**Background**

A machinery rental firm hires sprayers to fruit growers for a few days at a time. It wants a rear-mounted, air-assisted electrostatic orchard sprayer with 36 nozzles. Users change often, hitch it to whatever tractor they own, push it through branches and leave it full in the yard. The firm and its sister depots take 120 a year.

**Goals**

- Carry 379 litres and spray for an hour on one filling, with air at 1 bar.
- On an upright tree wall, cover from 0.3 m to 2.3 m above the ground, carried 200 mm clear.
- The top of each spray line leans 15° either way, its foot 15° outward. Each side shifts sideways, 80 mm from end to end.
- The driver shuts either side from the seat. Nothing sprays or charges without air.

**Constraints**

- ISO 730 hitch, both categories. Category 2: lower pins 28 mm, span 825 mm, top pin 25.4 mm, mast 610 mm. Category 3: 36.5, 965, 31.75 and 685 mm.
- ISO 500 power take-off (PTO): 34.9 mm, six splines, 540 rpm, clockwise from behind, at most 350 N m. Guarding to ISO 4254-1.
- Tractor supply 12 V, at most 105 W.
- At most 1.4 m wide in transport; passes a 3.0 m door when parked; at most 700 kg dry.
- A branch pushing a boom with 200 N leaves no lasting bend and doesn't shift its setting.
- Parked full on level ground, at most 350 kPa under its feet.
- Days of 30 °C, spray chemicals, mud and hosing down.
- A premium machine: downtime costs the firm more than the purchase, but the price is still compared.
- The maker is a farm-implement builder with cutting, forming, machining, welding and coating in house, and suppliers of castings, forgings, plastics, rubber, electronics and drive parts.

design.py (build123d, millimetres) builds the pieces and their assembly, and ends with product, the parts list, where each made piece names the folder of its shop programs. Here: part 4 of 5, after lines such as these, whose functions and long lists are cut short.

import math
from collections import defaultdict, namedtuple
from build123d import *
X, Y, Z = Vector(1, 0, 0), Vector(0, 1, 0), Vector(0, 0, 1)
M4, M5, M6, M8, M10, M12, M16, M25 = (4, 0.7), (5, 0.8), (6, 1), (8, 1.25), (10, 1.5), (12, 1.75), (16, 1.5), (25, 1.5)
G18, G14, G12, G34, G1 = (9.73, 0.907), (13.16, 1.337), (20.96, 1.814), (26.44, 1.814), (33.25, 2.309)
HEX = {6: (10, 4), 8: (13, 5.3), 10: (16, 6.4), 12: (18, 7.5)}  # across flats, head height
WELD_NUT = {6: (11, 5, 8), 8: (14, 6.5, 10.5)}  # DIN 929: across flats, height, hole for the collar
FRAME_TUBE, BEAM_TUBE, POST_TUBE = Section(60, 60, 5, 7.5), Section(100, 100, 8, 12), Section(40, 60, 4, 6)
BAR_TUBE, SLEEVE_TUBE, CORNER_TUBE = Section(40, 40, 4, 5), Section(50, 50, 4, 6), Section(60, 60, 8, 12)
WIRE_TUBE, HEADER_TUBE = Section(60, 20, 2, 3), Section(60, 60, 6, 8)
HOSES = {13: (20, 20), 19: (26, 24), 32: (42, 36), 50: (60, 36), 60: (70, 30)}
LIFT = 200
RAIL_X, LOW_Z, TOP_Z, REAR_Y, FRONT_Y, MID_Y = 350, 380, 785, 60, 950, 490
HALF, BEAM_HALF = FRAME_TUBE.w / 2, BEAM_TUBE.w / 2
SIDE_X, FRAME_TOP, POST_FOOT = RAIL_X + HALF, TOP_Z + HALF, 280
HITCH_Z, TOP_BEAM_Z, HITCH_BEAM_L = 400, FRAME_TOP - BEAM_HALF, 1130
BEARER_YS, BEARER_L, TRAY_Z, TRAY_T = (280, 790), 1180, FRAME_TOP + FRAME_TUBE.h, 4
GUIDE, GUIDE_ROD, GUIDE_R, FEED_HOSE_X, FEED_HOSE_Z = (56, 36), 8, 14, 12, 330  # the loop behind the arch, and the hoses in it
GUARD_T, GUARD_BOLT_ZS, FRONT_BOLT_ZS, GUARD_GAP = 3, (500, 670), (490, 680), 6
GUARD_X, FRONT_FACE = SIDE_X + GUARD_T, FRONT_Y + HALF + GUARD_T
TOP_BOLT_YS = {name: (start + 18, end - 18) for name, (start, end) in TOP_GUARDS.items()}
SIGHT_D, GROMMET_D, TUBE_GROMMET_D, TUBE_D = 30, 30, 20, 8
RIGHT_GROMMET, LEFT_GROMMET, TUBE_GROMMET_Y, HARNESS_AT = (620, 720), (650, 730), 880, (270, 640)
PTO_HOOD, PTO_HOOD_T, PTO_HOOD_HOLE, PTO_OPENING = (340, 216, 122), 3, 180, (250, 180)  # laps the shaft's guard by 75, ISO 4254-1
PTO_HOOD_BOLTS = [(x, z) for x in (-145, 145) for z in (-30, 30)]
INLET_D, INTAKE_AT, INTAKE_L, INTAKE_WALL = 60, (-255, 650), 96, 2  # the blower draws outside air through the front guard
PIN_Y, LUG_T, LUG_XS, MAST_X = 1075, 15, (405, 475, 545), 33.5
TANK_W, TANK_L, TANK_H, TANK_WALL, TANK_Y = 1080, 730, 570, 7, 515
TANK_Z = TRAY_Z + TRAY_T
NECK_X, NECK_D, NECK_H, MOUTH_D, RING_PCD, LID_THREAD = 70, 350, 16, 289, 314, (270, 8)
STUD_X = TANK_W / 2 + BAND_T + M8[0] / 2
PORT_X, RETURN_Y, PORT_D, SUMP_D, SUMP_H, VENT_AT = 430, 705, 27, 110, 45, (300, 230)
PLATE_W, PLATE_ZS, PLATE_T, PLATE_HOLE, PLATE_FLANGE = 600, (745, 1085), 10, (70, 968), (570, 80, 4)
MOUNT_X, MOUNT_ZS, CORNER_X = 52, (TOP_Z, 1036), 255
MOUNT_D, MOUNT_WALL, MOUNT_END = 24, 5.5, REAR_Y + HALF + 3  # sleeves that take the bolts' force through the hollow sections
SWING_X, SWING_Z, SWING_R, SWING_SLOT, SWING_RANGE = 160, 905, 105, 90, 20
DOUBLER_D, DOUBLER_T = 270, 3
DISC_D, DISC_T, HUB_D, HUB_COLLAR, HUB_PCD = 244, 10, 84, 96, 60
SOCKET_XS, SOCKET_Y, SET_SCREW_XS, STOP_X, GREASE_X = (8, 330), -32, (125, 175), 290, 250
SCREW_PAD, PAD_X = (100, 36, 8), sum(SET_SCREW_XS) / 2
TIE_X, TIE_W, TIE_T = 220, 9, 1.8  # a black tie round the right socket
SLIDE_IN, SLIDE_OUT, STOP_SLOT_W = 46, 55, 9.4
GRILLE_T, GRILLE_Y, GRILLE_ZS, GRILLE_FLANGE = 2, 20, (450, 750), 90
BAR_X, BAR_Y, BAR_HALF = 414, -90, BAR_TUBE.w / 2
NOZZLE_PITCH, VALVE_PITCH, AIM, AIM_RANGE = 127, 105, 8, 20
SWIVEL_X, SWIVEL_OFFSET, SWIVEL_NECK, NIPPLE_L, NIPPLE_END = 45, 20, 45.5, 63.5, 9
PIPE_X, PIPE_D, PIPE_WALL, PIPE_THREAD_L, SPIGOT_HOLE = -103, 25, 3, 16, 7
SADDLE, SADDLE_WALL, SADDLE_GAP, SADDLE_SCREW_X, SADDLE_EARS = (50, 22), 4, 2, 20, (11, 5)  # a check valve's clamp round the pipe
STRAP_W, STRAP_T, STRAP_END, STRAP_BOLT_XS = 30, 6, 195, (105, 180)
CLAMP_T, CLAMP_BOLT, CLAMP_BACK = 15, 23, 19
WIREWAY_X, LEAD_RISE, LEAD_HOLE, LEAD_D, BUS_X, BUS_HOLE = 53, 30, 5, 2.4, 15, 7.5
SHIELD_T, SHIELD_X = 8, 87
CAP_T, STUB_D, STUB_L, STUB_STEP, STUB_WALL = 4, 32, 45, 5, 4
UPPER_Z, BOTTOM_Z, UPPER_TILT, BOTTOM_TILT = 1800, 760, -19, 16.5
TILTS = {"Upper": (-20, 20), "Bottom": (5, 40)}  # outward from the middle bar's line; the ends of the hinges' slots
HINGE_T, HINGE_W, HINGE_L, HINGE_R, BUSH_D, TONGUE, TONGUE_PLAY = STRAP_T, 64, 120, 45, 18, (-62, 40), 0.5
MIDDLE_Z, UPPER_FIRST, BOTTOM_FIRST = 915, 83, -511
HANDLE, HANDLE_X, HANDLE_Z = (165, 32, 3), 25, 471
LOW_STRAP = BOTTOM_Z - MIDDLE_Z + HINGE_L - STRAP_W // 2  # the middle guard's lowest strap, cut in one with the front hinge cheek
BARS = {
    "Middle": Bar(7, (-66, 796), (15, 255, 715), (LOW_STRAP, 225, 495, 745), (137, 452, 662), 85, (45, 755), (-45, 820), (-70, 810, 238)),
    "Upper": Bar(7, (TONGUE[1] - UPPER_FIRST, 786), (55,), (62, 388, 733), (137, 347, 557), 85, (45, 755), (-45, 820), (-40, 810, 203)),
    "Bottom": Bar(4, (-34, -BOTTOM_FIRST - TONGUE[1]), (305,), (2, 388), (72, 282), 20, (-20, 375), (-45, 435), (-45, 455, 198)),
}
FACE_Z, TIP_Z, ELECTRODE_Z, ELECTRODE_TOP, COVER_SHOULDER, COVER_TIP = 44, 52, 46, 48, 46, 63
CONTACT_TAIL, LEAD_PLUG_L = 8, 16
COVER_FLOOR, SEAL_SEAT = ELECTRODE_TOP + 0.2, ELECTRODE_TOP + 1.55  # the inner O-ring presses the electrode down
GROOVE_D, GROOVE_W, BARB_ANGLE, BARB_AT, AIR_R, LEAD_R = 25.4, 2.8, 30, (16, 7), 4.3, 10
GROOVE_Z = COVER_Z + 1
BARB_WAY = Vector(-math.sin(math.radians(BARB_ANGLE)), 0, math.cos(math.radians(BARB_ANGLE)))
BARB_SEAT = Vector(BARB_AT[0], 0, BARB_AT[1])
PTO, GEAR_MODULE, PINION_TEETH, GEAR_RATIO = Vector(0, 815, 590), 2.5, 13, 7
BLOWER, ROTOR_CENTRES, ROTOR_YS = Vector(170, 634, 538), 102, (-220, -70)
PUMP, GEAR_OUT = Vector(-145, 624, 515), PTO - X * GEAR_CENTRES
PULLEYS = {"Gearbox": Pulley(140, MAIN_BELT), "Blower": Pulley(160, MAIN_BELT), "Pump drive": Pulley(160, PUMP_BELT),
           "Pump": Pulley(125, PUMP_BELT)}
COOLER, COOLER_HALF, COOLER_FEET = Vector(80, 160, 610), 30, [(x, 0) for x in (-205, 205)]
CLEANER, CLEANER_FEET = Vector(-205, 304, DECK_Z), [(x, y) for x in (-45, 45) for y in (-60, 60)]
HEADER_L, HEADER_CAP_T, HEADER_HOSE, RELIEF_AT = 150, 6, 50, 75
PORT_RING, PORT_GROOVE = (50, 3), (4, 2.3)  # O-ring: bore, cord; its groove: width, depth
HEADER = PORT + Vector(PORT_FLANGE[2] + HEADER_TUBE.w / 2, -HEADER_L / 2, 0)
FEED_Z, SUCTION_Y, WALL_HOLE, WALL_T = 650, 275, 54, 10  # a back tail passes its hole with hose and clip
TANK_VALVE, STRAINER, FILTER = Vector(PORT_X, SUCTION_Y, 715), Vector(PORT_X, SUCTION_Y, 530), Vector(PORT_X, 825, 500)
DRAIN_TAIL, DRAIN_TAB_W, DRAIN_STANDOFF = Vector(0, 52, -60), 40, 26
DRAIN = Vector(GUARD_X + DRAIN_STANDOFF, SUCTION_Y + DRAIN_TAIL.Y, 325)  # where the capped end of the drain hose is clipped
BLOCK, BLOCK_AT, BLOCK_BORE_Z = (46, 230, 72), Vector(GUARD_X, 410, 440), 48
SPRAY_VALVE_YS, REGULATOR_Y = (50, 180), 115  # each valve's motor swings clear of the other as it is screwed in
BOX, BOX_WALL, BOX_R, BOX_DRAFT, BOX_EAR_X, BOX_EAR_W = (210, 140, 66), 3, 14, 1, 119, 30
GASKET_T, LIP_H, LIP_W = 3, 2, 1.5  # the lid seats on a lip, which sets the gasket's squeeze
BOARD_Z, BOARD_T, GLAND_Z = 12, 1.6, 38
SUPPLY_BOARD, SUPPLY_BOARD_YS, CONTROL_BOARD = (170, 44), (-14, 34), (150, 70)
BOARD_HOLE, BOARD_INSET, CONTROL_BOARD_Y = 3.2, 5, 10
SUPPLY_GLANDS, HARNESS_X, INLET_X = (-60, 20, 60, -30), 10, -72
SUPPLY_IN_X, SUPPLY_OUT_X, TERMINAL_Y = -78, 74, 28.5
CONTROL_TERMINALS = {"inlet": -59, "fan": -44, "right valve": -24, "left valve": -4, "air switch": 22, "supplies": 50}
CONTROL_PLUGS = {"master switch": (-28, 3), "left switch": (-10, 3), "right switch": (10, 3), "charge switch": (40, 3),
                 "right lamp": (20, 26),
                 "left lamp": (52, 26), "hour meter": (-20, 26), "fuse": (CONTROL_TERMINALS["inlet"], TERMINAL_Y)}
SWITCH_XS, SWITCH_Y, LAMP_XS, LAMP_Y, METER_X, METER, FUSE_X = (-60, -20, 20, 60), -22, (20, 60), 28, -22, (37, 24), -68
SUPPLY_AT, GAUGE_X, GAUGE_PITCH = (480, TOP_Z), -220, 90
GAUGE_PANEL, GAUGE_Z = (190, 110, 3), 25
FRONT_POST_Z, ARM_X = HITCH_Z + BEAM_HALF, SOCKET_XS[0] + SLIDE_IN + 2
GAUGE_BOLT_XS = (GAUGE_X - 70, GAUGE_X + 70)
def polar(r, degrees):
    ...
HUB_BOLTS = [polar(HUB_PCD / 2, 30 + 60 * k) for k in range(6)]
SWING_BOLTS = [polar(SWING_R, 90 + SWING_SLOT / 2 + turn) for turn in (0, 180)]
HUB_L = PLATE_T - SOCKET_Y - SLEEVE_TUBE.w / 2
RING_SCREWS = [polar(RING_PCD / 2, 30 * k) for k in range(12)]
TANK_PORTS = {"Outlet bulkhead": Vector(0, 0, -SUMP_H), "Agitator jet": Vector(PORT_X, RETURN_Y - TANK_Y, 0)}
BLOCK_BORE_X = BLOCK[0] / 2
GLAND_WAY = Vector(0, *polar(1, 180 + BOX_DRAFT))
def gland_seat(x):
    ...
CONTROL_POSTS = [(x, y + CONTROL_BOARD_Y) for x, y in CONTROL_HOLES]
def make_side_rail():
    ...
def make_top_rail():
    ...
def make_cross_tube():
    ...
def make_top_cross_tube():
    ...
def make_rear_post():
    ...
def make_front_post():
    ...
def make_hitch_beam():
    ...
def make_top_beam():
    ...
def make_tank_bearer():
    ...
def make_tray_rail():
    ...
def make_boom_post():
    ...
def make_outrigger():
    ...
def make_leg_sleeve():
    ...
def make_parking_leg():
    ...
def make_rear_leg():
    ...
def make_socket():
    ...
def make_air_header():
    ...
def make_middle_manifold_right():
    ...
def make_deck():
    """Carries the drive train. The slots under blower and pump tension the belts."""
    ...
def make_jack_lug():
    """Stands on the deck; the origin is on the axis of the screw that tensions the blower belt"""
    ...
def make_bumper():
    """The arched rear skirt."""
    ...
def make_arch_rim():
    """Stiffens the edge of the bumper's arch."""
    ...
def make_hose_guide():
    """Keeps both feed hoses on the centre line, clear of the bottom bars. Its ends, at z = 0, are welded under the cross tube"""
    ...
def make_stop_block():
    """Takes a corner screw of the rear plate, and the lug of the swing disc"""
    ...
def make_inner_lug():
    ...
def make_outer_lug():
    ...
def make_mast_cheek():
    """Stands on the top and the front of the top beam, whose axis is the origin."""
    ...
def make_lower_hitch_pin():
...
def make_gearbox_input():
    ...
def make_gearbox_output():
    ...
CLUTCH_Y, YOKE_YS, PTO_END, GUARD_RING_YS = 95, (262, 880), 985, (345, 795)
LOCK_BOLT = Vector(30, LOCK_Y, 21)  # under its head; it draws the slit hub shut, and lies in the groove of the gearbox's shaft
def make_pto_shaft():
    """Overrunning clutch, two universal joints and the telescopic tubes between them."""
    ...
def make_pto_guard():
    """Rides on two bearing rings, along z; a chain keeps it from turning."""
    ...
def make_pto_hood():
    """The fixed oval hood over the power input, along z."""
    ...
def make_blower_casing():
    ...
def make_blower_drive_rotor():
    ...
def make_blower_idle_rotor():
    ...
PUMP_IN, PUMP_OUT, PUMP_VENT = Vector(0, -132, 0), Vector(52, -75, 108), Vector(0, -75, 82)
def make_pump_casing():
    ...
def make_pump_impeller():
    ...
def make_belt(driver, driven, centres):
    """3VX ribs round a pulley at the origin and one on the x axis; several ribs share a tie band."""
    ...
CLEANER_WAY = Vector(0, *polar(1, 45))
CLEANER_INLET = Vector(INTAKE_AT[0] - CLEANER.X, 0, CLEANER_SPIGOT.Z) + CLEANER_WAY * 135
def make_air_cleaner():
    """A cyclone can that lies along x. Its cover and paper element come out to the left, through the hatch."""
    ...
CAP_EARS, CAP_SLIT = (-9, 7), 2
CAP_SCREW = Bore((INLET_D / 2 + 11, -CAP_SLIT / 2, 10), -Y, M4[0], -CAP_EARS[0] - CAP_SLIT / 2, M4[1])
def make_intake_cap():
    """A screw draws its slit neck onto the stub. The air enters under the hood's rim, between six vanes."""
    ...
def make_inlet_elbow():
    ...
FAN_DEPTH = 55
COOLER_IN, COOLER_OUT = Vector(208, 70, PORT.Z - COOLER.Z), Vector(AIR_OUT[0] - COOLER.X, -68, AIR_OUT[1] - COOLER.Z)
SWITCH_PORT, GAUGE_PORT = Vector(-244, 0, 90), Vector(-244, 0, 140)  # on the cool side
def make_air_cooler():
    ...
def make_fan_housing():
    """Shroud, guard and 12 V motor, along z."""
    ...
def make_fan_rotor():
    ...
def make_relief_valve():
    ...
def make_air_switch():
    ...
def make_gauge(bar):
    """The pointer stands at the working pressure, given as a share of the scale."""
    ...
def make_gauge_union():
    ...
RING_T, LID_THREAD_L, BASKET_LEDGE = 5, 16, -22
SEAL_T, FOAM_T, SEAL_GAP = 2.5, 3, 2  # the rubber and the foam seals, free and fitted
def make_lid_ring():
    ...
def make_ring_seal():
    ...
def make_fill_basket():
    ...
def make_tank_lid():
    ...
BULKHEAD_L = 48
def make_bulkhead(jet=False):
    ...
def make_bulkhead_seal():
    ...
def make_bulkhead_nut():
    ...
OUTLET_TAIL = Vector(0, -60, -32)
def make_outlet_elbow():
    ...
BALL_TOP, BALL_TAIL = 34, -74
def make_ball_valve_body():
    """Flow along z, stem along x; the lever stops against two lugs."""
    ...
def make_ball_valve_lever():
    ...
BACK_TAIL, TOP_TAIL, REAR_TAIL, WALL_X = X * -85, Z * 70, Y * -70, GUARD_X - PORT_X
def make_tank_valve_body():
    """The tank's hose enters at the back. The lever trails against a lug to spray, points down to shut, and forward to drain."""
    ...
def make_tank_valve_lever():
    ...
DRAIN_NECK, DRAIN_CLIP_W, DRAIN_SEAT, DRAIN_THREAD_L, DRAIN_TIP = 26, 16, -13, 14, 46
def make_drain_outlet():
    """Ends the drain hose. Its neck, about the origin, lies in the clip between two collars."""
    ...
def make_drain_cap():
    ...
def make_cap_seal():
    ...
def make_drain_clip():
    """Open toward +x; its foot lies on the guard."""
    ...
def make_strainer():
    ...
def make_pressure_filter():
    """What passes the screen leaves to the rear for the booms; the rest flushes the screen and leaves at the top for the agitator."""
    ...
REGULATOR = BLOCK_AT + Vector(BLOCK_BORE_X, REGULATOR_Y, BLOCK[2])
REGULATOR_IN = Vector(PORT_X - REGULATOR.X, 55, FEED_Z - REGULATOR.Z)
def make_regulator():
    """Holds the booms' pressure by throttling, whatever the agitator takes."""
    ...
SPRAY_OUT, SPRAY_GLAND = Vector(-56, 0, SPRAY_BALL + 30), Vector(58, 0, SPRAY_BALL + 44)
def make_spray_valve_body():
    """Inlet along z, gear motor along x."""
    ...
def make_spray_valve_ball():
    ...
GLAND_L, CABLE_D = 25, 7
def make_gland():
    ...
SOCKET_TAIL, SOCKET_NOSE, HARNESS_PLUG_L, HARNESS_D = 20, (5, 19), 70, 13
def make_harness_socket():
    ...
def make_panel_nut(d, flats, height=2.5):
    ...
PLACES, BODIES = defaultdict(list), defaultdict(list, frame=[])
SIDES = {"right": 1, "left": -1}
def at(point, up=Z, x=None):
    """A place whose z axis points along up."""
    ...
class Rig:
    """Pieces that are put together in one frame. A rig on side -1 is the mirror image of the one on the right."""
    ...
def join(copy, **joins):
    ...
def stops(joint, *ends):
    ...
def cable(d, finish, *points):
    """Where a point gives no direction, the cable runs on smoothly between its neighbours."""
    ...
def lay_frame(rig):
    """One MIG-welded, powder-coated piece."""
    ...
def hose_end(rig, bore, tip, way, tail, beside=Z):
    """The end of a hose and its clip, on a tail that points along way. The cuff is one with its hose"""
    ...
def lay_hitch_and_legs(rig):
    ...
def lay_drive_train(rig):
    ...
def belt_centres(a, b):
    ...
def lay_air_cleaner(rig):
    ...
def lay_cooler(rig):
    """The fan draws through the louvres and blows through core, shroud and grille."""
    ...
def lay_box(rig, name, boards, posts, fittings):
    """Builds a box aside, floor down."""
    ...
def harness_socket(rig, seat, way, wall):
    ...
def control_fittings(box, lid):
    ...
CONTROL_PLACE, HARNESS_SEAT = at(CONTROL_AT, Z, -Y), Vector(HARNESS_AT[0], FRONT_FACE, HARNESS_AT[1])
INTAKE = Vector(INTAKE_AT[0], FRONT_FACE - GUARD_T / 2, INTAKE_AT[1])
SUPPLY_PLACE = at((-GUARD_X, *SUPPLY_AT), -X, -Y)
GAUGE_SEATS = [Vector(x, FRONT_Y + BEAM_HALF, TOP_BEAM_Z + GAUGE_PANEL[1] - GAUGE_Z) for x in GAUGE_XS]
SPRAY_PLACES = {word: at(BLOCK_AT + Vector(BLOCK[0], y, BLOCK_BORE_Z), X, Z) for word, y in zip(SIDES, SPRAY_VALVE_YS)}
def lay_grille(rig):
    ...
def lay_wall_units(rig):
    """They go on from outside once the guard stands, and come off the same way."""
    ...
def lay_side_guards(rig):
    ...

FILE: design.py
def lay_front(rig):
    shaft = rig.sub(Pos(PTO), body="PTO")
    shaft.put([shaft.add("PTO shaft"), shaft.add("PTO guard", at((0, 0, 0), Y, X), body="frame")], Y, 260)
    shaft.put(shaft.add("Flange bolt M12x80", at(LOCK_BOLT, X, Y)), path=[X * 145, Y * 260])
    shaft.put(shaft.add("Lock nut M12", at(LOCK_BOLT - X * 2 * LOCK_BOLT.X, -X, Y)), path=[-X * 70, Y * 260])

    panel, seats = rig.sub(aside=True), [Vector(PTO.X + x, FRONT_FACE, PTO.Z + z) for x, z in PTO_HOOD_BOLTS]
    guard = panel.fit("Front guard", at((0, FRONT_FACE - GUARD_T / 2, 0), -Y, X))
    for seat in seats:
        panel.fit("Weld nut M6", at(seat - Y * GUARD_T, -Y, X), -Y, 20, weld=[guard])
    stub = panel.fit("Intake stub", at(INTAKE, Y, X), Y, INTAKE_L, weld=[guard])
    hose_end(panel, INLET_D, INTAKE - Y * INTAKE_L / 2, -Y, stub, -X)
    harness_socket(panel, HARNESS_SEAT, Y, GUARD_T)
    rig.take("front guard", panel, Y, 900)
    rig.screws("Flange bolt M6x10", [(s * RAIL_X, FRONT_FACE, z) for s in (-1, 1) for z in FRONT_BOLT_ZS], Y, 160)
    rig.fit("PTO hood", at((PTO.X, FRONT_FACE, PTO.Z), Y, X), Y, 900)
    rig.screws("Flange bolt M6x12", [seat + Y * PTO_HOOD_T for seat in seats], Y, 160)
    cap = rig.sub(at(INTAKE + Y * (INTAKE_L / 2 - HOSES[INLET_D][1]), Y, -X), aside=True)
    cap.fit("Intake cap", Location(), clamp=[stub])
    cap.screws("Saddle screw", [Vector(CAP_SCREW.at) + Y * (CAP_EARS[1] + CAP_SLIT / 2)], Y, 30)
    rig.take("intake cap", cap, Y, 160)

    panel = rig.sub(aside=True)
    panel.fit("Gauge panel", at((GAUGE_X, FRONT_Y + BEAM_HALF + GAUGE_PANEL[2] / 2, TOP_BEAM_Z + 10), -Y, X))
    for name, seat in zip(("Air gauge", "Liquid gauge"), GAUGE_SEATS):
        panel.fit(name, at(seat + Y * GAUGE_PANEL[2], Y, -X), Y, 60)
        panel.fit("Gauge union", at(seat, -Y, X), -Y, 50)
    rig.take("gauges", panel, Y, 200)
    rig.screws("Flange bolt M6x12", [(x, FRONT_Y + BEAM_HALF + GAUGE_PANEL[2], TOP_BEAM_Z) for x in GAUGE_BOLT_XS], Y, 160)


def lay_top_guards(rig):
    middle = FRAME_TOP + GUARD_T / 2
    for name, ys in TOP_BOLT_YS.items():
        rig.put(rig.add(f"{name} top guard", Pos(0, 0, middle)), path=[Z * 80, X * 800])
        rig.screws("Flange bolt M6x10", [(s * RAIL_X, y, FRAME_TOP + GUARD_T) for s in (-1, 1) for y in ys], Z, 120)
    rig.screws("Tube grommet", [(x, y, middle) for x, y in TUBE_GROMMETS], Z, 20)


PORT_END = TANK_WALL + SEAL_GAP - BULKHEAD_L + 16  # how far a fitting screws up a bulkhead
BALL_Z, OUTLET = TANK_Z + PORT_END - BALL_TOP, Vector(0, TANK_Y, TANK_Z + PORT_END - SUMP_H)


def lay_tank(rig):
    rig.fit("Tank tray", Pos(0, TANK_Y, TRAY_Z), Z, 300)
    tank = rig.sub(Pos(0, TANK_Y, TANK_Z), aside=True)
    tank.fit("Tank", Location())
    for name, port in TANK_PORTS.items():
        inward = [Z * (70 - port.Z), Vector(NECK_X - port.X, -port.Y, 0), Z * 650]
        tank.put(tank.add("Bulkhead seal", Pos(port + Z * (TANK_WALL + SEAL_GAP / 2))), path=inward)
        tank.put(tank.add(name, Pos(port + Z * (TANK_WALL + SEAL_GAP))), path=inward)
        tank.fit("Bulkhead nut", at(port, -Z, X), -Z, 70)
    outlet = tank.sub(Pos(0, 0, OUTLET.Z - TANK_Z))
    hose_end(outlet, 19, OUTLET_TAIL, -Y, outlet.fit("Outlet elbow", Location(), -Z, 40), -Z)
    tank.fit("Vent barb", Pos(*VENT_AT, TANK_H), Z, 40)
    neck = tank.sub(Pos(NECK_X, 0, TANK_H + NECK_H + SEAL_GAP))
    neck.fit("Ring seal", Pos(0, 0, -SEAL_GAP / 2), Z, 40)
    neck.put([neck.add("Lid ring"), neck.add("Fill basket", Pos(0, 0, BASKET_LEDGE)),
              neck.add("Tank lid", Pos(0, 0, RING_T), body="tank lid")], Z, 260)
    neck.screws("Ring screw", [(x, y, RING_T) for x, y in RING_SCREWS], Z, 60)
    neck.joint("tank lid", "screw", "frame", (0, 0, 0), Z, (0, 720), pitch=LID_THREAD[1], comes_out=True)
    rig.take("tank", tank, Z, 340)
    for number, y in enumerate(BEARER_YS, 1):
        band = rig.sub(Pos(0, y, TANK_Z), aside=True)
        strap = band.fit("Tank band", Location())
        for s in (-1, 1):
            band.fit("Band stud", Pos(s * STUD_X, 0, 0), X * s, 30, weld=[strap])
        rig.take(f"tank band {number}", band, Z, 760)
    rig.screws("Lock nut M8", [(s * STUD_X, y, FRAME_TOP) for s in (-1, 1) for y in BEARER_YS], -Z, 45)
    valve = rig.sub(at((PORT_X, RETURN_Y, BALL_Z), Z, -Y), aside=True)
    pair = valve.put([valve.add("Ball valve body"), valve.add("Ball valve lever", body="agitation valve")])
    hose_end(valve, 19, Z * BALL_TAIL, -Z, pair[0], -X)
    rig.take("agitation valve", valve, path=[-Z * 25, X * 260])
    valve.joint("agitation valve", "hinge", "frame", (20, 0, 0), X, (0, 90), holds_by=pair)


def lay_rear_plate(rig):
    rear = rig.sub(aside=True)
    back = rear.fit("Rear plate", at((0, PLATE_T / 2, SWING_Z), -Y, X))
    rear.fit("Plate flange", Pos(0, PLATE_T + PLATE_FLANGE[1] / 2, PLATE_ZS[1] - PLATE_FLANGE[2] / 2), Y, 30, weld=[back])
    for side in SIDES.values():
        rear.sub(side=side).fit("Swing doubler", at((SWING_X, -DOUBLER_T / 2, SWING_Z), -Y, X), -Y, 30, "z", weld=[back])
    for number, (word, side) in enumerate(SIDES.items(), 1):
        name, face = f"{word} swing", SOCKET_Y - SLEEVE_TUBE.h / 2
        swing = rear.sub(Pos(SWING_X, 0, SWING_Z), side, name)
        socket = swing.sub(aside=True)
        tube = socket.fit("Socket", at((SOCKET_XS[0] - SWING_X, SOCKET_Y, 0), X, -Y))
        socket.fit("Swing hub", at((0, PLATE_T - HUB_L, 0), Y, X), Y, 30, weld=[tube])
        socket.fit("Screw pad", at((PAD_X - SWING_X, face - SCREW_PAD[2] / 2, 0), -Y, X), -Y, 20, weld=[tube])
        socket.fit("Weld nut M8", at((STOP_X - SWING_X, face, 0), -Y, X), -Y, 20, weld=[tube])
        for way in (Z, -Z):  # greased, the arm slides by hand; the nipple's taper thread seats before its hexagon does
            socket.screws("Grease nipple", [Vector(GREASE_X - SWING_X, SOCKET_Y, 0) + way * (SLEEVE_TUBE.w / 2 + 1.5)], way, 20)
        if word == "right":
            join(socket.put(socket.add("Socket tie", at((TIE_X - SWING_X, SOCKET_Y, 0), X, Y)), in_place="tied"), tie=[tube])
        swing.take(f"{word} socket", socket, -Y, 90)
        disc = swing.fit("Swing disc", at((0, PLATE_T + DISC_T / 2, 0), -Y, X), Y, 30, "z")
        swing.screws("Flange bolt M10x20", [(x, PLATE_T + DISC_T, z) for x, z in HUB_BOLTS], Y, 40)
        bolt, _ = swing.screws("Flange bolt M10x25", [(x, -DOUBLER_T, z) for x, z in SWING_BOLTS], -Y, 90)
        # The slots would give 90 degrees. The stop block ends the swing where every width and tilt of both bottom bars is still free.
        swing.joint(name, "hinge", "frame", (0, PLATE_T / 2, 0), Y, (0, SWING_RANGE), holds_by=[disc, back])
        stops(name, (0, bolt, back), (SWING_RANGE, disc, f"Stop block-{number}"))
    seats = [Vector(s * MOUNT_X, 0, z) for s in (-1, 1) for z in MOUNT_ZS]
    rear.screws("Flange bolt M12x110", seats, -Y, 180)
    rig.take("rear plate", rear, -Y, 160)
    rig.screws("Lock nut M12", [p + Y * MOUNT_END for p in seats], Y, 28)
    rig.screws("Button screw", [(s * CORNER_X, 0, TOP_Z) for s in (-1, 1)], -Y, 90)


def swivel_place(k):
    return at((SWIVEL_X, 0, k * NOZZLE_PITCH), -Y, X)


def nozzle_place(k):
    """The back of the nozzle's base: z along the jet, x toward the liquid barb."""
    return swivel_place(k) * Rot(0, 0, -AIM) * at((SWIVEL_NECK + NIPPLE_L - 2 * NIPPLE_END, 0, SWIVEL_OFFSET), X, -Y)


def lay_nozzles(rig, name, bar):
    """The nozzles of one bar go in side by side, piece by piece."""
    nozzles = [rig.sub(nozzle_place(k), body=f"{name} nozzle {k + 1}") for k in range(bar.nozzles)]
    rig.put([rig.add("Swivel nipple", swivel_place(k)) for k in range(bar.nozzles)], X, 260)
    for k, nozzle in enumerate(nozzles):
        pair = [rig.add("Swivel base", swivel_place(k)), rig.add("Swivel head", swivel_place(k) * Rot(0, 0, -AIM), body=nozzle.body)]
        rig.put([*pair, rig.add("Swivel nut", swivel_place(k))], X, 260)
        rig.sub(swivel_place(k)).joint(nozzle.body, "hinge", rig.body, (0, 0, SWIVEL_JOINT), Z, (AIM - AIM_RANGE, AIM + AIM_RANGE),
                                       holds_by=pair)
    fitted = {}
    for piece, place, travel in (("Boom nipple", Pos(0, 0, 2 * NIPPLE_END - NIPPLE_L), 200), ("Nozzle base", Location(), 160),
                                 ("Nozzle barb", at(BARB_SEAT, -BARB_WAY), 0),
                                 ("Nozzle hood", Location(), 160), ("Outer O-ring", Pos(0, 0, GROOVE_Z + GROOVE_W / 2), 120),
                                 ("Insulator ring", Pos(0, 0, FACE_Z), 100),
                                 ("Contact pin", Pos(-LEAD_R, 0, 0), 100), ("Electrode", Location(), 100),
                                 ("Inner O-ring", Pos(0, 0, (ELECTRODE_TOP + SEAL_SEAT) / 2), 100), ("Nozzle cover", Location(), 100)):
        fitted[piece] = nozzles[0].put([nozzle.add(piece, place) for nozzle in nozzles], Z if travel else -BARB_WAY, travel or 14)
    plugs = nozzles[0].put([nozzle.add("Lead plug", Pos(-LEAD_R, 0, 0)) for nozzle in nozzles], -Z, CONTACT_TAIL + 4)
    for pin, base, plug in zip(fitted["Contact pin"], fitted["Nozzle base"], plugs):
        join(pin, press=[base, plug])
    for k, nozzle in enumerate(nozzles):
        feed, level = bar.valve + k * VALVE_PITCH, k * NOZZLE_PITCH
        sag, cross = min(feed, level) - 62, (feed + level - 66) / 2
        loop = [rig.via((-18, -40, (feed + sag) / 2)), rig.via((36, -42, sag), X)]
        if any(sag - 40 < stub < feed + 40 for stub in bar.stubs):  # the tube goes round an air hose
            stub = min(bar.stubs, key=lambda z: abs(z - cross))
            over = math.copysign(1, min(feed, level + 30) - stub - 1) * (abs(cross - stub) < 48)
            loop = [rig.via((10 * over, -42, stub + 48 * over if over else cross)), rig.via((66, -36, level - 66), X)]
        cable(6, "black plastic", rig.via((PIPE_X + VALVE_TIP, -PIPE_D / 2 - VALVE_Z, feed), X), *loop,
              nozzle.via(BARB_SEAT - BARB_WAY * BARB_L, BARB_WAY))
        face, rise = BAR_HALF + STRAP_T, level + LEAD_RISE
        cable(LEAD_D, "#8c1c22 plastic", rig.via((WIREWAY_X + BUS_X, face + WIRE_TUBE.h / 2, rise), -X),
              *[rig.via((WIREWAY_X, face + y, rise), -Y) for y in (2, -5)],
              nozzle.via((-LEAD_R - 3, 0, -LEAD_PLUG_L - 14), Z), nozzle.via((-LEAD_R, 0, -LEAD_PLUG_L), Z))


def on_duct(x, z):
    """A point on the middle plane of a bar's wireway."""
    return Vector(WIREWAY_X + x, BAR_HALF + STRAP_T + WIRE_TUBE.h / 2, z)


# The red lead unplugs at the ends of the middle wireway: from the supply, from the bottom bar and from the upper bar.
BUS_PORTS = [(on_duct(x, BARS["Middle"].wireway[end]) + way * PLUG_T, way, end)
             for x, end, way in ((-BUS_X, 0, -Z), (BUS_X, 0, -Z), (BUS_X, 1, Z))]

def lay_bar(rig, word, kind):
    """Builds one spray bar on the bench; gives its rear hinge plates and its arm, or its tongue."""
    bar, size, front = BARS[kind], "Short" if kind == "Bottom" else "Long", BAR_HALF + STRAP_T
    tube = rig.fit(f"{kind} manifold {word}", Pos(0, 0, bar.tube[0]), even="x")
    for z, way in {"Middle": zip(bar.tube, (-Z, Z)), "Upper": [(bar.tube[1], Z)], "Bottom": [(bar.tube[0], -Z)]}[kind]:
        rig.fit("Manifold cap", Pos(Z * z + way * CAP_T / 2), way, 30, weld=[tube])
    if kind == "Middle":
        ends, _ = ([rig.fit(name, at((0, s * (BAR_HALF + HINGE_T / 2), z - MIDDLE_Z), -Y, x), Y * s, 30, "z", weld=[tube])
                    for name, z, x in (("Hinge plate", UPPER_Z, X), (low, BOTTOM_Z, -X))]
                   for s, low in ((-1, "Bottom hinge plate"), (1, "Front hinge plate")))
        arm_level = Vector(0, 0, SWING_Z - MIDDLE_Z)
        gusset = rig.fit("Arm block", at((0, 0, 0), X, Y), Y, 40, "z", weld=[tube])
        ends.append(rig.fit("Slide arm", at(arm_level + Vector(ARM_X - BAR_X, SOCKET_Y - BAR_Y, 0), X, -Y), -X, 60, weld=[gusset]))
    elif kind == "Upper":
        ends = rig.fit("Hinge tongue", Pos(0, 0, -UPPER_FIRST), -Z, 30, "x", weld=[tube])
    else:
        ends = rig.fit("Hinge tongue", at((0, 0, -BOTTOM_FIRST), -Z, -X), Z, 30, "x", weld=[tube])
        rig.fit("Bar handle", at((HANDLE_X, -BAR_HALF, HANDLE_Z), X, -Y), -Y, 60, "z", weld=[tube])
    stubs = [rig.fit("Hose stub", at((0, -BAR_HALF, z), -Y, X), -Y, 70, weld=[tube]) for z in bar.stubs]
    on_front = lambda name, zs: [rig.fit(name, at((0, BAR_HALF + STRAP_T / 2, z), -Y, X), Y, 90, "z", weld=[tube]) for z in zs]
    on_front("Pipe bracket", bar.brackets)
    straps = on_front("Guard strap", [z for z in bar.straps if z != LOW_STRAP])
    wireway = rig.fit(f"{size} wireway", Pos(on_duct(0, bar.wireway[0])), Y, 90, "x", weld=straps)
    plugs = [rig.fit("Wireway plug", at(on_duct(0, z), way, X), way, 200, press=[wireway]) for z, way in zip(bar.wireway, (-Z, Z))]
    for seat, way, end in BUS_PORTS * (kind == "Middle"):
        socket = rig.fit("Bus socket", at(seat, way, X), way, 30, press=[plugs[end]])
        rig.fit("Bus plug", at(seat + way * BUS_SOCKET[1], way, X), way, 30, press=[socket])
    for name, way in (("Lead grommet", -Y), ("Blind grommet", Y)):
        rig.screws(name, [on_duct(0, k * NOZZLE_PITCH + LEAD_RISE) + way * (WIRE_TUBE.h - WIRE_TUBE.wall) / 2 for k in range(bar.nozzles)],
                   way, 20)
    for z, stub in zip(bar.stubs, stubs):
        hose_end(rig, STUB_D, (0, -BAR_HALF - STUB_L, z), -Y, stub)

    line = rig.sub(Pos(PIPE_X, 0, 0), aside=True)
    pipe = line.fit(f"{size} pipe", Pos(0, 0, bar.pipe[0]), even="x")
    for z in bar.brackets:
        line.fit("Pipe clamp", Pos(0, 0, z), Z, bar.pipe[1] - z + 30, "z", clamp=[pipe])
    ports = [line.sub(at((0, -PIPE_D / 2, bar.valve + k * VALVE_PITCH), -Y, X)) for k in range(bar.nozzles)]
    line.put([port.add("Saddle seal") for port in ports], -Y, 50)
    for name, way in (("Check valve", -Y), ("Valve strap", Y)):
        join(pipe, clamp=line.put([port.add(name) for port in ports], way, 50))
    heads = [bore.at - Z * (SADDLE_GAP + SADDLE_EARS[1]) for bore in SADDLE_BORES]
    line.put([port.add("Saddle screw", at(head, -Z, X)) for port in ports for head in heads], Y, 50)
    fittings = {"Middle": ("Pipe tee", "Pipe elbow"), "Upper": ("Pipe elbow", "Pipe plug"), "Bottom": ("Pipe plug", "Pipe elbow")}[kind]
    for name, z, way in zip(fittings, bar.pipe, (-Z, Z)):
        fitting = line.fit(name, at((0, 0, z), way, -Y), way, 30)
        if name != "Pipe plug":
            hose_end(line, 13, Vector(0, -SIDE_TAIL.X, z) + way * SIDE_TAIL.Z, -Y, fitting, -X)
        if name == "Pipe tee":
            hose_end(line, 13, Z * z + way * END_TAIL, way, fitting, -Y)
    rig.take(f"{word} {kind} pipe".lower(), line, -Y, 120)
    rig.screws("Flange bolt M6x45", [(PIPE_X - CLAMP_BOLT, -CLAMP_BACK, z) for z in bar.brackets], -Y, 110)
    z = bar.brackets[0]  # a strap earths the pipe, and so the liquid, to its bracket
    start, end = Vector(PIPE_X - (PIPE_D + EARTH[0]) / 2, 0, z + CLAMP_T / 2), Vector(PIPE_X - CLAMP_BOLT, -CLAMP_BACK - 2, z + CLAMP_T / 2)
    cable(*EARTH, rig.via(start, Z), rig.via((start + end) / 2 + Z * 12), rig.via(end, -Z))
    lay_nozzles(rig, f"{word} {kind}".lower(), bar)
    rig.fit(f"{kind} branch guard", at((0, front + SHIELD_T / 2, 0), -Y, X), Y, 70, "z")
    rig.screws("Flange bolt M6x25", [(x, front + SHIELD_T, z) for x, z in shield_holes(bar)], Y, 70)
    for z in bar.straps:  # the nuts come in between two nozzles
        between = (z // NOZZLE_PITCH + 0.4) * NOZZLE_PITCH
        rig.put([rig.add("Lock nut M6", at((x, BAR_HALF, z), -Y)) for x in STRAP_BOLT_XS], path=[-Y * 12, Z * (between - z), -Y * 90])
    return ends


LIQUID_HOSE, PUMP_HOSE, AIR_HOSE, BLOWER_HOSE, INTAKE_HOSE = ((outside, "#2a2b2e rubber") for outside, _ in HOSES.values())
HV_LEAD, EARTH = (6, "#8c1c22 plastic"), (3, "#5f9a2c plastic")
TEE_PLACE = Pos(-88, -345, 490) * Rot(0, 0, -14) * Rot(120, 0, 0) * Rot(0, 90, 0)


def on_stub(bar, z, leaving):
    """Where an air hose leaves or reaches its cuff."""
    return bar.via((0, -BAR_HALF - STUB_L, z), -Y if leaving else Y)


def on_tail(bar, z, way, leaving):
    return bar.via(Vector(PIPE_X, -SIDE_TAIL.X, z) + way * SIDE_TAIL.Z, -Y if leaving else Y)


def lay_boom(rig, word):
    half, width, number = rig.sub(side=SIDES[word]), f"{word} width", list(SIDES).index(word) + 1
    middle = half.sub(Pos(BAR_X, BAR_Y, MIDDLE_Z), body=width, aside=True)
    *plates, arm = lay_bar(middle, word, "Middle")
    half.take(f"{word} middle bar", middle, X, 600)
    socket = half.sub(Pos(0, SOCKET_Y - SLEEVE_TUBE.h / 2, SWING_Z), body=f"{word} swing")
    stop, = socket.screws("Flange bolt M8x16", [(STOP_X, -WELD_NUT[8][1], 0)], -Y, 20)
    for x in SET_SCREW_XS:
        setter = socket.sub(aside=True)
        screw, = setter.screws("Hex bolt M10x25", [(x, SLEEVE_TUBE.w / 2 - BAR_HALF - 25, 0)], -Y, 0)
        setter.put(setter.add("Jam nut M10", at((x, -SCREW_PAD[2], 0), -Y)), Y, 40)
        socket.take(f"{word} set screw at {x}", setter, -Y, 140)
    half.joint(width, "slide", f"{word} swing", (SWING_X, SOCKET_Y, SWING_Z), X, (-SLIDE_IN, SLIDE_OUT), holds_by=[screw, arm],
               after={f"{word} upper bar": -UPPER_TILT})
    stops(width, (-SLIDE_IN, stop, arm), (SLIDE_OUT, stop, arm))

    bars = {}
    for kind, back, z, first, tilt, up in (("Upper", plates[0], UPPER_Z, UPPER_FIRST, UPPER_TILT, 1),
                                           ("Bottom", plates[1], BOTTOM_Z, BOTTOM_FIRST, BOTTOM_TILT, -1)):
        name, pivot = f"{word} {kind} bar".lower(), Pos(BAR_X, BAR_Y, z) * Rot(0, up * tilt, 0)
        bars[kind] = half.sub(pivot * Pos(0, 0, first), body=name, aside=True)
        tongue = lay_bar(bars[kind], word, kind)
        hinge = half.sub(pivot, body=name)
        hinge.take(name, bars[kind], Vector(1, 0, up).normalized(), 1100)
        for way, face in ((-Y, BAR_HALF), (Y, BAR_HALF - TONGUE_PLAY)):
            hinge.screws("Pivot bush", [way * face], way, 40)
            hinge.screws("Flange bolt M12x25", [way * (face + BUSH_L)], way, 50)
        bolt, = hinge.screws("Flange bolt M12x25", [(0, -BAR_HALF - HINGE_T, -up * HINGE_R)], -Y, 110)
        span = [end - tilt for end in TILTS[kind]]
        hinge.joint(name, "hinge", width, (0, -BAR_HALF - HINGE_T / 2, 0), Y * up, span, holds_by=[tongue, back])
        stops(name, *[(value, bolt, back) for value in span])

    # Hoses and the high-voltage lead loop across both hinges.
    upper, bottom, (low, feed, high) = bars["Upper"], bars["Bottom"], BARS["Middle"].stubs
    loop = half.sub(body=width)
    cable(AIR_HOSE[0], "#8d9094 rubber", on_stub(middle, high, True), loop.via((418, -290, 1632)), loop.via((420, -415, 1775), Z),
          loop.via((392, -290, 1922)), on_stub(upper, BARS["Upper"].stubs[0], False))
    cable(*AIR_HOSE, on_stub(middle, low, True), loop.via((432, -368, 750), -Z), on_stub(bottom, BARS["Bottom"].stubs[0], False))
    cable(LIQUID_HOSE[0], "#55575a rubber", on_tail(middle, BARS["Middle"].pipe[1], Z, True), loop.via((302, -290, 1785), Z),
          on_tail(upper, BARS["Upper"].pipe[0], -Z, False))
    cable(*LIQUID_HOSE, on_tail(middle, BARS["Middle"].pipe[0], -Z, True), loop.via((326, -290, 775), -Z),
          on_tail(bottom, BARS["Bottom"].pipe[1], Z, False))
    inside = [middle.via(seat + way * BUS_SOCKET[0], Z) for seat, way, _ in BUS_PORTS]
    supply, down, up = (middle.via(seat + way * (BUS_SOCKET[1] + BUS_PLUG_L), direction)
                        for (seat, way, _), direction in zip(BUS_PORTS, (Z, -Z, Z)))
    duct, (start, end), short = lambda bar, z, way: bar.via(on_duct(BUS_X, z), way), BARS["Middle"].wireway, BARS["Bottom"].wireway
    cable(*HV_LEAD, inside[0], duct(middle, LEAD_RISE - 12, Z))
    cable(*HV_LEAD, *inside[1:])
    cable(*HV_LEAD, up, loop.via((482, -20, 1813)), duct(upper, start - 6, Z), duct(upper, end - 23, Z))
    cable(*HV_LEAD, down, loop.via((500, 12, 775)), duct(bottom, short[1] + 6, -Z), duct(bottom, LEAD_RISE, -Z))
    # The last stretch of each feed moves with the boom: the hoses behind the bars, the lead ahead of them.
    return dict(via=loop.via, air=[loop.via((415, -300, 1115)), on_stub(middle, feed, False)],
                liquid=[loop.via((282, -215, 700)), middle.via((PIPE_X, 0, BARS["Middle"].pipe[0] - END_TAIL), Z)],
                volts=[loop.via((425, 0, 650)), loop.via((448, -22, 745)), supply])


def lay_hoses(rig, right, left):
    """The hoses on the frame, and from there to the booms."""
    via, run = rig.via, lambda *points: [rig.via(p) for p in points]
    tee = rig.sub(TEE_PLACE, aside=True)
    fitting = tee.fit("Air tee", Location())
    for way in (X, -X, Z):
        hose_end(tee, STUB_D, way * TEE_ARM, way, fitting, Y)
    rig.take("air tee", tee, -Y, 200)
    cable(*BLOWER_HOSE, via(HEADER - Y * (HEADER_CAP_T + STUB_L), -Y), via(COOLER + COOLER_IN, -Y))
    cable(*INTAKE_HOSE, via(INTAKE - Y * INTAKE_L / 2, -Y), *run((INTAKE.X, 595, 760), (INTAKE.X, 490, 745)),
          via(CLEANER + CLEANER_INLET, -CLEANER_WAY))

    # Hoses from the frame cross the booms' plane only in the strip about the centre line that neither bottom bar reaches.
    cable(*AIR_HOSE, via(COOLER + COOLER_OUT, -Y), *run((-111, GRILLE_Y, 555), (-70, -120, 563)), tee.via(X * TEE_ARM, -X))
    cable(*AIR_HOSE, tee.via(-X * TEE_ARM, -X), *run((-220, -525, 410), (-385, -525, 515)), left["via"]((445, -390, 910)), *left["air"])
    cable(*AIR_HOSE, tee.via(Z * TEE_ARM, Z), *run((100, -400, 475), (285, -480, 530)), right["via"]((400, -510, 900)), *right["air"])
    out = {word: rig.sub(place).via(SPRAY_OUT, -X) for word, place in SPRAY_PLACES.items()}
    for (word, side), y, boom in zip(SIDES.items(), SPRAY_VALVE_YS, (right, left)):  # under the frame and out through the bumper's arch
        x, y, z = side * FEED_HOSE_X, BLOCK_AT.Y + y, FEED_HOSE_Z
        cable(*LIQUID_HOSE, out[word], via((400, y, z), -X), via((x + 150, y, z), -X), via((x, y - 150, z), -Y),
              via((x, BAR_Y - 50, z), -Y), *run((side * 110, -250, 345), (side * 235, -270, 490)), *boom["liquid"])

    # Sump, tank valve, strainer, pump and pressure filter; from there to the agitator, and through the regulator to the spray valves.
    cable(*PUMP_HOSE, via(OUTLET + OUTLET_TAIL, -Y), *run((50, 345, 764), (170, 285, 740)), via(TANK_VALVE + BACK_TAIL, X))
    cable(*PUMP_HOSE, via(TANK_VALVE + REAR_TAIL, -Y), via((TANK_VALVE + STRAINER) / 2 + REAR_TAIL - Y * 100, -Z), via(STRAINER + REAR_TAIL, Y))
    cable(*PUMP_HOSE, via(TANK_VALVE + DRAIN_TAIL, -Z), via((PORT_X + 15, DRAIN.Y + 5, STRAINER.Z), -Z), via(DRAIN + Z * DRAIN_TIP, -Z))
    cable(*PUMP_HOSE, via(STRAINER + BACK_TAIL, -X), via((70, SUCTION_Y + 5, 505), -X), via((-95, 355, 470)), via(PUMP + PUMP_IN, Y))
    cable(*PUMP_HOSE, via(PUMP + PUMP_OUT, Z), *run((-60, 570, 705), (30, 640, 735), (150, 710, 690), (225, 800, 565)),
          via(FILTER + BACK_TAIL, X))
    for start, end, way in ((FILTER + TOP_TAIL, Vector(PORT_X, RETURN_Y, BALL_Z + BALL_TAIL), Z),
                            (FILTER + REAR_TAIL, REGULATOR + REGULATOR_IN, -Y)):  # each is an S of two equal arcs
        chord = (end - start).normalized()
        cable(*PUMP_HOSE, via(start, way), via((start + end) / 2, chord * 2 * chord.dot(way) - way), via(end, way))

    # Thin tubes lead to the gauges, and vent the pump into the top of the tank so that it fills by itself.
    tube, (air_gauge, liquid_gauge) = (TUBE_D, "black plastic"), (via(seat - Y * 32, Y) for seat in GAUGE_SEATS)
    gauge_hole, vent_hole = ([via((x, y, FRAME_TOP + dz), Z) for dz in (-4, 6)] for x, y in TUBE_GROMMETS)
    cable(*tube, via(COOLER + GAUGE_PORT - X * 22, -X), *run((-240, 200, 770), (-215, 420, 790), (-205, 700, 790), (-250, 820, 765)),
          *gauge_hole, via(GAUGE_SEATS[0] - Y * 85, Y), air_gauge)
    cable(*tube, via(BLOCK_AT + Vector(BLOCK_BORE_X, BLOCK[1] + 22, BLOCK_BORE_Z), Y), *run((395, 715, 540), (400, 850, 760), (390, 900, 850)),
          via((300, 925, 855)), via((-20, 895, 850), -X), via((-120, 895, 850), -X), liquid_gauge)
    x, y, front, top = VENT_AT[0], TANK_Y + VENT_AT[1], TANK_Y + TANK_L / 2, TANK_Z + TANK_H
    cable(*tube, via(PUMP + PUMP_VENT + Z * 22, Z), *run((-110, 640, 770), (60, 760, 790)), via((255, 878, 782), X), *vent_hole,
          via((x, front + 17, TRAY_Z), Z), via((x, front + 12, top - 60), Z), via((x, y + 45, top + 60), -Y), via((x, y, top + 22), -Z))


def lay_wiring(rig, right, left):
    via, run = rig.via, lambda *points: [rig.via(p) for p in points]
    control, supply, lead = rig.sub(CONTROL_PLACE), rig.sub(SUPPLY_PLACE), (CABLE_D - 0.5, "black rubber")
    # The control box is screwed to the tractor. One harness, with a plug at each end, runs from it to the front guard.
    lay_box(control, "Control", [CONTROL_BOARD_Y], CONTROL_POSTS, control_fittings)
    control.screws("Cab screw", [(s * BOX_EAR_X, 0, BOX_WALL) for s in (-1, 1)], Z, 100)
    ends = []
    for host, seat, way, direction in ((control, gland_seat(HARNESS_X), GLAND_WAY, 1), (rig, HARNESS_SEAT, Y, -1)):
        host.fit("Harness plug", at(seat + way * SOCKET_NOSE[0], way, X), way, 40)
        ends.append(host.via(seat + way * (SOCKET_NOSE[0] + HARNESS_PLUG_L), way * direction))
    cable(HARNESS_D, "black rubber", ends[0], *run((60, 2120, 1200), (170, 1650, 900), (260, 1280, 690)), ends[1])

    # Five leads fan out from the socket in the front guard.
    fan, air, supplies, *valves = (via(HARNESS_SEAT + Vector(x, -SOCKET_TAIL, z), -Y) for x, z in (polar(6, 270 - 72 * k) for k in range(5)))
    through = lambda hole, side, dz: [via((side * (SIDE_X + x), hole[0], hole[1] + dz), X * side) for x in (-6, 9)]
    for start, word, dz in zip(valves, SIDES, (4, -4)):
        valve = rig.sub(SPRAY_PLACES[word])
        cable(*lead, start, via((335, 700, RIGHT_GROMMET[1] + 2 * dz), -Y), *through(RIGHT_GROMMET, 1, dz),
              via((510, 595 - 5 * dz, 695 + 2 * dz)), valve.via(SPRAY_GLAND + Vector(35, 0, 35), -X), valve.via(SPRAY_GLAND, -Z))
    cable(*lead, fan, *run((300, 885, 560), (300, 860, 460), (325, 740, 440), (325, 380, 445), (160, 335, 440), (60, 335, 520)),
          via(COOLER + Vector(-20, COOLER_HALF + FAN_DEPTH, -30), -Y))
    cable(*lead, air, *run((150, 835, 750), (-150, 800, 750), (-195, 560, 745), (-205, 320, 735)), via((-250, 215, 715), -Y),
          via(COOLER + SWITCH_PORT - X * 46, X))
    gland = lambda x, way: [supply.via(gland_seat(x) + GLAND_WAY * out, way) for out in (-12, GLAND_L + 2)[::int(-way.Y)]]
    terminal = lambda box, x, y, way, z=6: box.via((x, y, BOARD_Z + BOARD_T + z), way)
    inside = lambda x: supply.via(gland_seat(x) - GLAND_WAY * 12, Y)
    cable(*lead, supplies, *run((160, 850, 762), (-180, 865, 750), (-290, 840, 742), (-328, 730, 734)), *through(LEFT_GROMMET, -1, 0),
          via((-428, 590, 665)), *gland(SUPPLY_GLANDS[0], Y))
    cable(3, "black plastic", inside(SUPPLY_GLANDS[0]), supply.via((SUPPLY_IN_X - 16, SUPPLY_BOARD_YS[0] - 12, 24), Y),
          terminal(supply, SUPPLY_IN_X - 4, SUPPLY_BOARD_YS[0], X))
    cable(3, "black plastic", terminal(supply, SUPPLY_IN_X - 4, SUPPLY_BOARD_YS[0] + 4, -X), supply.via((SUPPLY_IN_X - 18, 10, 20), Y),
          terminal(supply, SUPPLY_IN_X - 4, SUPPLY_BOARD_YS[1], X))
    high = lambda k: [terminal(supply, SUPPLY_OUT_X, SUPPLY_BOARD_YS[k], Z, 0), *gland(SUPPLY_GLANDS[k + 1], -Y)]
    cable(*HV_LEAD, *high(0), via((-418, 415, 645), -Y), via((-400, 290, 725), -Y), via((-398, 50, 745), -Y), via((-360, 18, 758), X),
          via((290, 18, 758), X), via((325, 12, 745)), *right["volts"])
    cable(*HV_LEAD, *high(1), via((-421, 390, 660), -Y), via((-412, 290, 735), -Y), via((-425, 140, 690)), *left["volts"])
    cable(*EARTH, inside(SUPPLY_GLANDS[3]), supply.via((SUPPLY_IN_X + 14, -36, 42), -X), supply.via((SUPPLY_IN_X - 18, -28, 32)),
          terminal(supply, SUPPLY_IN_X - 4, SUPPLY_BOARD_YS[0] - 3, X))
    cable(6, EARTH[1], *gland(SUPPLY_GLANDS[3], -Y), via((-428, 440, 632), -Y), via((-424, 290, 722), -Y),
          *run((-405, 140, 790), (-300, 112, 930)),
          via((-MOUNT_X - HEX[12][0] / 2, MOUNT_END + 4, MOUNT_ZS[1]), X))

    # Inside the control box: two cores from the inlet, a bundle from the socket to each terminal, and a pair to each fitting of the lid.
    row_y = CONTROL_BOARD_Y - TERMINAL_Y - 4
    for dx, colour in ((-2.5, "red plastic"), (2.5, "black plastic")):
        cable(3, colour, control.via(gland_seat(INLET_X + dx) - GLAND_WAY * 17, Y),
              terminal(control, CONTROL_TERMINALS["inlet"] + dx, row_y, Y))
    for k, x in enumerate(list(CONTROL_TERMINALS.values())[1:]):
        cable(3, "black plastic", control.via(gland_seat(HARNESS_X + 3.5 * (k - 2)) - GLAND_WAY * SOCKET_TAIL, Y),
              terminal(control, x, row_y, Y))
    lugs = [*[(x, SWITCH_Y - 4, 28) for x in SWITCH_XS], *[(x, LAMP_Y, 10) for x in LAMP_XS], (METER_X, LAMP_Y, 26), (FUSE_X, LAMP_Y, 28)]
    for (x, y, depth), (plug_x, plug_y) in zip(lugs, CONTROL_PLUGS.values()):
        for dx, colour in ((-1.25, "red plastic"), (1.25, "black plastic")):
            cable(1.6, colour, terminal(control, plug_x + dx, CONTROL_BOARD_Y + plug_y, Z, 1),
                  control.via((x + dx, y, BOX[2] + LIP_H - depth), Z))
    cable(4, "zinc steel", via(PTO + Vector(0, GUARD_RING_YS[0], 44), Z), via((0, 1130, 730)), via((MAST_X - LUG_T / 2 - 2, 1030, 790), -Y))


def lay_out():
    rig = Rig(frame=Pos(0, 0, -LIFT))
    for stage in (lay_frame, lay_drive_train, lay_air_cleaner, lay_grille, lay_rear_plate, lay_cooler, lay_side_guards, lay_wall_units,
                  lay_front, lay_top_guards, lay_tank, lay_hitch_and_legs):
        stage(rig)
    booms = [lay_boom(rig, word) for word in SIDES]
    lay_hoses(rig, *booms)
    lay_wiring(rig, *booms)
    return rig.steps


def copies(name, piece):
    return [place * piece for place in PLACES[name]]


if __name__ == "__main__":
    ORDER = lay_out()
    assembly = Compound(children=[
        *copies("Hitch beam", make_hitch_beam()),  # Hitch beam
        *copies("Side rail", make_side_rail()),  # Side rail
        *copies("Cross tube", make_cross_tube()),  # Cross tube
        *copies("Deck", make_deck()),  # Deck
        *copies("Jack lug", make_jack_lug()),  # Jack lug
        *copies("Front post", make_front_post()),  # Front post
        *copies("Top beam", make_top_beam()),  # Top beam
        *copies("Top rail", make_top_rail()),  # Top rail
        *copies("Rear post", make_rear_post()),  # Rear post
        *copies("Top cross tube", make_top_cross_tube()),  # Top cross tube
        *copies("Bumper", make_bumper()),  # Bumper
        *copies("Arch rim", make_arch_rim()),  # Arch rim
        *copies("Hose guide", make_hose_guide()),  # Hose guide
        *copies("Tank bearer", make_tank_bearer()),  # Tank bearer
        *copies("Tray rail", make_tray_rail()),  # Tray rail
        *copies("Boom post", make_boom_post()),  # Boom post
        *copies("Mount sleeve", make_mount_sleeve()),  # Mount sleeve
        *copies("Stop block", make_stop_block()),  # Stop block
        *copies("Outrigger", make_outrigger()),  # Outrigger
        *copies("Leg sleeve", make_leg_sleeve()),  # Leg sleeve
        *copies("Inner lug", make_inner_lug()),  # Inner lug
        *copies("Outer lug", make_outer_lug()),  # Outer lug
        *copies("Mast cheek", make_mast_cheek()),  # Mast cheek
        *copies("Beam plug", make_tube_plug(BEAM_TUBE)),  # Beam plug
        *copies("Corner plug", make_tube_plug(CORNER_TUBE)),  # Corner plug
        *copies("Post plug", make_tube_plug(POST_TUBE)),  # Post plug
        *copies("Tube plug", make_tube_plug(FRAME_TUBE)),  # Tube plug
        *copies("Gearbox case", make_gearbox_case()),  # Gearbox case
        *copies("Gearbox input", make_gearbox_input()),  # Gearbox input
        *copies("Gearbox output", make_gearbox_output()),  # Gearbox output
        *copies("Key", make_key()),  # Key
        *copies("Gearbox pulley", make_pulley(PULLEYS["Gearbox"])),  # Gearbox pulley
        *copies("Flange bolt M12x30", make_flange_bolt(12, 30)),  # Flange bolt M12x30
        *copies("Blower casing", make_blower_casing()),  # Blower casing
        *copies("Blower drive rotor", make_blower_drive_rotor()),  # Blower drive rotor
        *copies("Blower idle rotor", make_blower_idle_rotor()),  # Blower idle rotor
        *copies("Pump drive pulley", make_pulley(PULLEYS["Pump drive"])),  # Pump drive pulley
        *copies("Blower pulley", make_pulley(PULLEYS["Blower"])),  # Blower pulley
        *copies("Air header", make_air_header()),  # Air header
        *copies("Header flange", make_header_flange()),  # Header flange
        *copies("Header end", make_header_end()),  # Header end
        *copies("Header outlet", make_header_outlet()),  # Header outlet
        *copies("Header stub", make_header_stub()),  # Header stub
        *copies("Relief boss", make_relief_boss()),  # Relief boss
        *copies("Port O-ring", make_o_ring(*PORT_RING)),  # Port O-ring
        *copies("Hose cuff 50", make_hose_cuff(50)),  # Hose cuff 50
        *copies("Hose clip 50", make_hose_clip(HOSES[50][0])),  # Hose clip 50
        *copies("Flange bolt M8x20", make_flange_bolt(8, 20)),  # Flange bolt M8x20
        *copies("Relief valve", make_relief_valve()),  # Relief valve
        *copies("Hex bolt M10x70", make_hex_bolt(10, 70)),  # Hex bolt M10x70
        *copies("Jam nut M10", make_nut(10, collar=False)),  # Jam nut M10
        *copies("Pump casing", make_pump_casing()),  # Pump casing
        *copies("Pump impeller", make_pump_impeller()),  # Pump impeller
        *copies("Hose cuff 19", make_hose_cuff(19)),  # Hose cuff 19
        *copies("Hose clip 19", make_hose_clip(HOSES[19][0])),  # Hose clip 19
        *copies("Vent barb", make_barb(G18[0], 8, 13, 5, 22, 1.5)),  # Vent barb
        *copies("Pump pulley", make_pulley(PULLEYS["Pump"])),  # Pump pulley
        *copies("Flange bolt M10x25", make_flange_bolt(10, 25)),  # Flange bolt M10x25
        *copies("Pump belt", make_belt(PULLEYS["Pump drive"], PULLEYS["Pump"], belt_centres(BLOWER, PUMP))),  # Pump belt
        *copies("Blower belt", make_belt(PULLEYS["Gearbox"], PULLEYS["Blower"], belt_centres(GEAR_OUT, BLOWER))),  # Blower belt
        *copies("Air cleaner", make_air_cleaner()),  # Air cleaner
        *copies("Hose cuff 60", make_hose_cuff(60)),  # Hose cuff 60
        *copies("Inlet elbow", make_inlet_elbow()),  # Inlet elbow
        *copies("Elbow clip", make_hose_clip(INLET_D + 10)),  # Elbow clip
        *copies("Flange bolt M10x20", make_flange_bolt(10, 20)),  # Flange bolt M10x20
        *copies("Air cooler", make_air_cooler()),  # Air cooler
        *copies("Cooler shroud", make_cooler_shroud()),  # Cooler shroud
        *copies("Hose cuff 32", make_hose_cuff(32)),  # Hose cuff 32
        *copies("Hose clip 32", make_hose_clip(HOSES[32][0])),  # Hose clip 32
        *copies("Air switch", make_air_switch()),  # Air switch
        *copies("Gauge barb", make_barb(G18[0], 8, 13, 5, 22)),  # Gauge barb
        *copies("Fan housing", make_fan_housing()),  # Fan housing
        *copies("Fan rotor", make_fan_rotor()),  # Fan rotor
        *copies("Flange bolt M6x12", make_flange_bolt(6, 12)),  # Flange bolt M6x12
        *copies("Grille", make_grille()),  # Grille
        *copies("Grille sill", make_grille_sill()),  # Grille sill
        *copies("Window frame", make_window_frame()),  # Window frame
        *copies("Flange bolt M6x10", make_flange_bolt(6, 10)),  # Flange bolt M6x10
        *copies("Right guard", make_right_guard()),  # Right guard
        *copies("Weld nut M6", make_weld_nut(6)),  # Weld nut M6
        *copies("Grommet", make_grommet(GROMMET_D, GUARD_T, 20)),  # Grommet
        *copies("Oil hatch", make_oil_hatch()),  # Oil hatch
        *copies("Tank valve body", make_tank_valve_body()),  # Tank valve body
        *copies("Tank valve lever", make_tank_valve_lever()),  # Tank valve lever
        *copies("Strainer", make_strainer()),  # Strainer

        *copies("Pressure filter", make_pressure_filter()),  # Pressure filter
        *copies("Drain clip", make_drain_clip()),  # Drain clip
        *copies("Drain outlet", make_drain_outlet()),  # Drain outlet
        *copies("Drain cap", make_drain_cap()),  # Drain cap
        *copies("Cap seal", make_cap_seal()),  # Cap seal
        *copies("Valve block", make_valve_block()),  # Valve block
        *copies("Regulator", make_regulator()),  # Regulator
        *copies("Pipe plug", make_pipe_plug()),  # Pipe plug
        *copies("Spray valve body", make_spray_valve_body()),  # Spray valve body
        *copies("Spray valve ball", make_spray_valve_ball()),  # Spray valve ball
        *copies("Hose cuff 13", make_hose_cuff(13)),  # Hose cuff 13
        *copies("Hose clip 13", make_hose_clip(HOSES[13][0])),  # Hose clip 13
        *copies("Flange bolt M8x60", make_flange_bolt(8, 60)),  # Flange bolt M8x60
        *copies("Lock nut M8", make_nut(8)),  # Lock nut M8
        *copies("Left guard", make_left_guard()),  # Left guard
        *copies("Belt hatch", make_belt_hatch()),  # Belt hatch
        *copies("Supply box", make_supply_box()),  # Supply box
        *copies("Supply board", make_supply_board()),  # Supply board
        *copies("Board screw", make_tapping_screw(2.9, 9.5)),  # Board screw
        *copies("Box gasket", make_box_gasket()),  # Box gasket
        *copies("Supply lid", make_supply_lid()),  # Supply lid
        *copies("Cable gland", make_gland()),  # Cable gland
        *copies("Gland nut", make_panel_nut(M16[0], 22, 5)),  # Gland nut
        *copies("Lid screw", make_tapping_screw(4.2, 16)),  # Lid screw
        *copies("PTO shaft", make_pto_shaft()),  # PTO shaft
        *copies("PTO guard", make_pto_guard()),  # PTO guard
        *copies("Flange bolt M12x80", make_flange_bolt(12, 80)),  # Flange bolt M12x80
        *copies("Lock nut M12", make_nut(12)),  # Lock nut M12
        *copies("Front guard", make_front_guard()),  # Front guard
        *copies("Intake stub", make_intake_stub()),  # Intake stub
        *copies("Intake cap", make_intake_cap()),  # Intake cap
        *copies("Harness socket", make_harness_socket()),  # Harness socket
        *copies("Socket nut", make_panel_nut(M25[0], 32, 6)),  # Socket nut
        *copies("PTO hood", make_pto_hood()),  # PTO hood
        *copies("Gauge panel", make_gauge_panel()),  # Gauge panel
        *copies("Air gauge", make_gauge(1 / 2.5)),  # Air gauge
        *copies("Gauge union", make_gauge_union()),  # Gauge union
        *copies("Liquid gauge", make_gauge(2.1 / 4)),  # Liquid gauge
        *copies("Rear plate", make_rear_plate()),  # Rear plate
        *copies("Plate flange", make_plate_flange()),  # Plate flange
        *copies("Swing doubler", make_swing_doubler()),  # Swing doubler
        *copies("Socket", make_socket()),  # Socket
        *copies("Swing hub", make_swing_hub()),  # Swing hub
        *copies("Screw pad", make_screw_pad()),  # Screw pad
        *copies("Weld nut M8", make_weld_nut(8)),  # Weld nut M8
        *copies("Grease nipple", make_grease_nipple()),  # Grease nipple
        *copies("Socket tie", make_socket_tie()),  # Socket tie
        *copies("Swing disc", make_swing_disc()),  # Swing disc
        *copies("Flange bolt M12x110", make_flange_bolt(12, 110)),  # Flange bolt M12x110
        *copies("Button screw", make_button_screw()),  # Button screw
        *copies("Rear top guard", make_rear_top_guard()),  # Rear top guard
        *copies("Front top guard", make_front_top_guard()),  # Front top guard
        *copies("Tube grommet", make_grommet(TUBE_GROMMET_D, GUARD_T, TUBE_D)),  # Tube grommet
        *copies("Tank tray", make_tank_tray()),  # Tank tray
        *copies("Tank", make_tank()),  # Tank
        *copies("Bulkhead seal", make_bulkhead_seal()),  # Bulkhead seal
        *copies("Outlet bulkhead", make_bulkhead()),  # Outlet bulkhead
        *copies("Bulkhead nut", make_bulkhead_nut()),  # Bulkhead nut
        *copies("Agitator jet", make_bulkhead(jet=True)),  # Agitator jet
        *copies("Outlet elbow", make_outlet_elbow()),  # Outlet elbow
        *copies("Ring seal", make_ring_seal()),  # Ring seal
        *copies("Lid ring", make_lid_ring()),  # Lid ring
        *copies("Fill basket", make_fill_basket()),  # Fill basket
        *copies("Tank lid", make_tank_lid()),  # Tank lid
        *copies("Ring screw", make_tapping_screw(3.5, 16)),  # Ring screw
        *copies("Tank band", make_tank_band()),  # Tank band
        *copies("Band stud", make_band_stud()),  # Band stud
        *copies("Ball valve body", make_ball_valve_body()),  # Ball valve body
        *copies("Ball valve lever", make_ball_valve_lever()),  # Ball valve lever
        *copies("Top hitch pin", make_top_hitch_pin()),  # Top hitch pin
        *copies("Large top hitch pin", make_large_top_hitch_pin()),  # Large top hitch pin
        *copies("Lower hitch pin", make_lower_hitch_pin()),  # Lower hitch pin
        *copies("Linch pin", make_linch_pin()),  # Linch pin
        *copies("Linch ring", make_linch_ring()),  # Linch ring
        *copies("Parking leg", make_parking_leg()),  # Parking leg
        *copies("Leg foot", make_leg_foot()),  # Leg foot
        *copies("Leg cap", make_leg_cap()),  # Leg cap
        *copies("Spring pin", make_spring_pin()),  # Spring pin
        *copies("Front leg pin", make_detent_pin(SLEEVE_TUBE.h)),  # Front leg pin
        *copies("Rear leg", make_rear_leg()),  # Rear leg
        *copies("Rear foot", make_rear_foot()),  # Rear foot
        *copies("Flange bolt M8x16", make_flange_bolt(8, 16)),  # Flange bolt M8x16
        *copies("Rear leg pin", make_detent_pin(CORNER_TUBE.w)),  # Rear leg pin
        *copies("Middle manifold right", make_middle_manifold_right()),  # Middle manifold right
        *copies("Manifold cap", make_manifold_cap()),  # Manifold cap
        *copies("Hinge plate", make_hinge_plate()),  # Hinge plate
        *copies("Bottom hinge plate", make_bottom_hinge_plate()),  # Bottom hinge plate
        *copies("Front hinge plate", make_front_hinge_plate()),  # Front hinge plate
        *copies("Arm block", make_arm_block()),  # Arm block
        *copies("Slide arm", make_slide_arm()),  # Slide arm
        *copies("Hose stub", make_hose_stub()),  # Hose stub
        *copies("Pipe bracket", make_pipe_bracket()),  # Pipe bracket
        *copies("Guard strap", make_guard_strap()),  # Guard strap
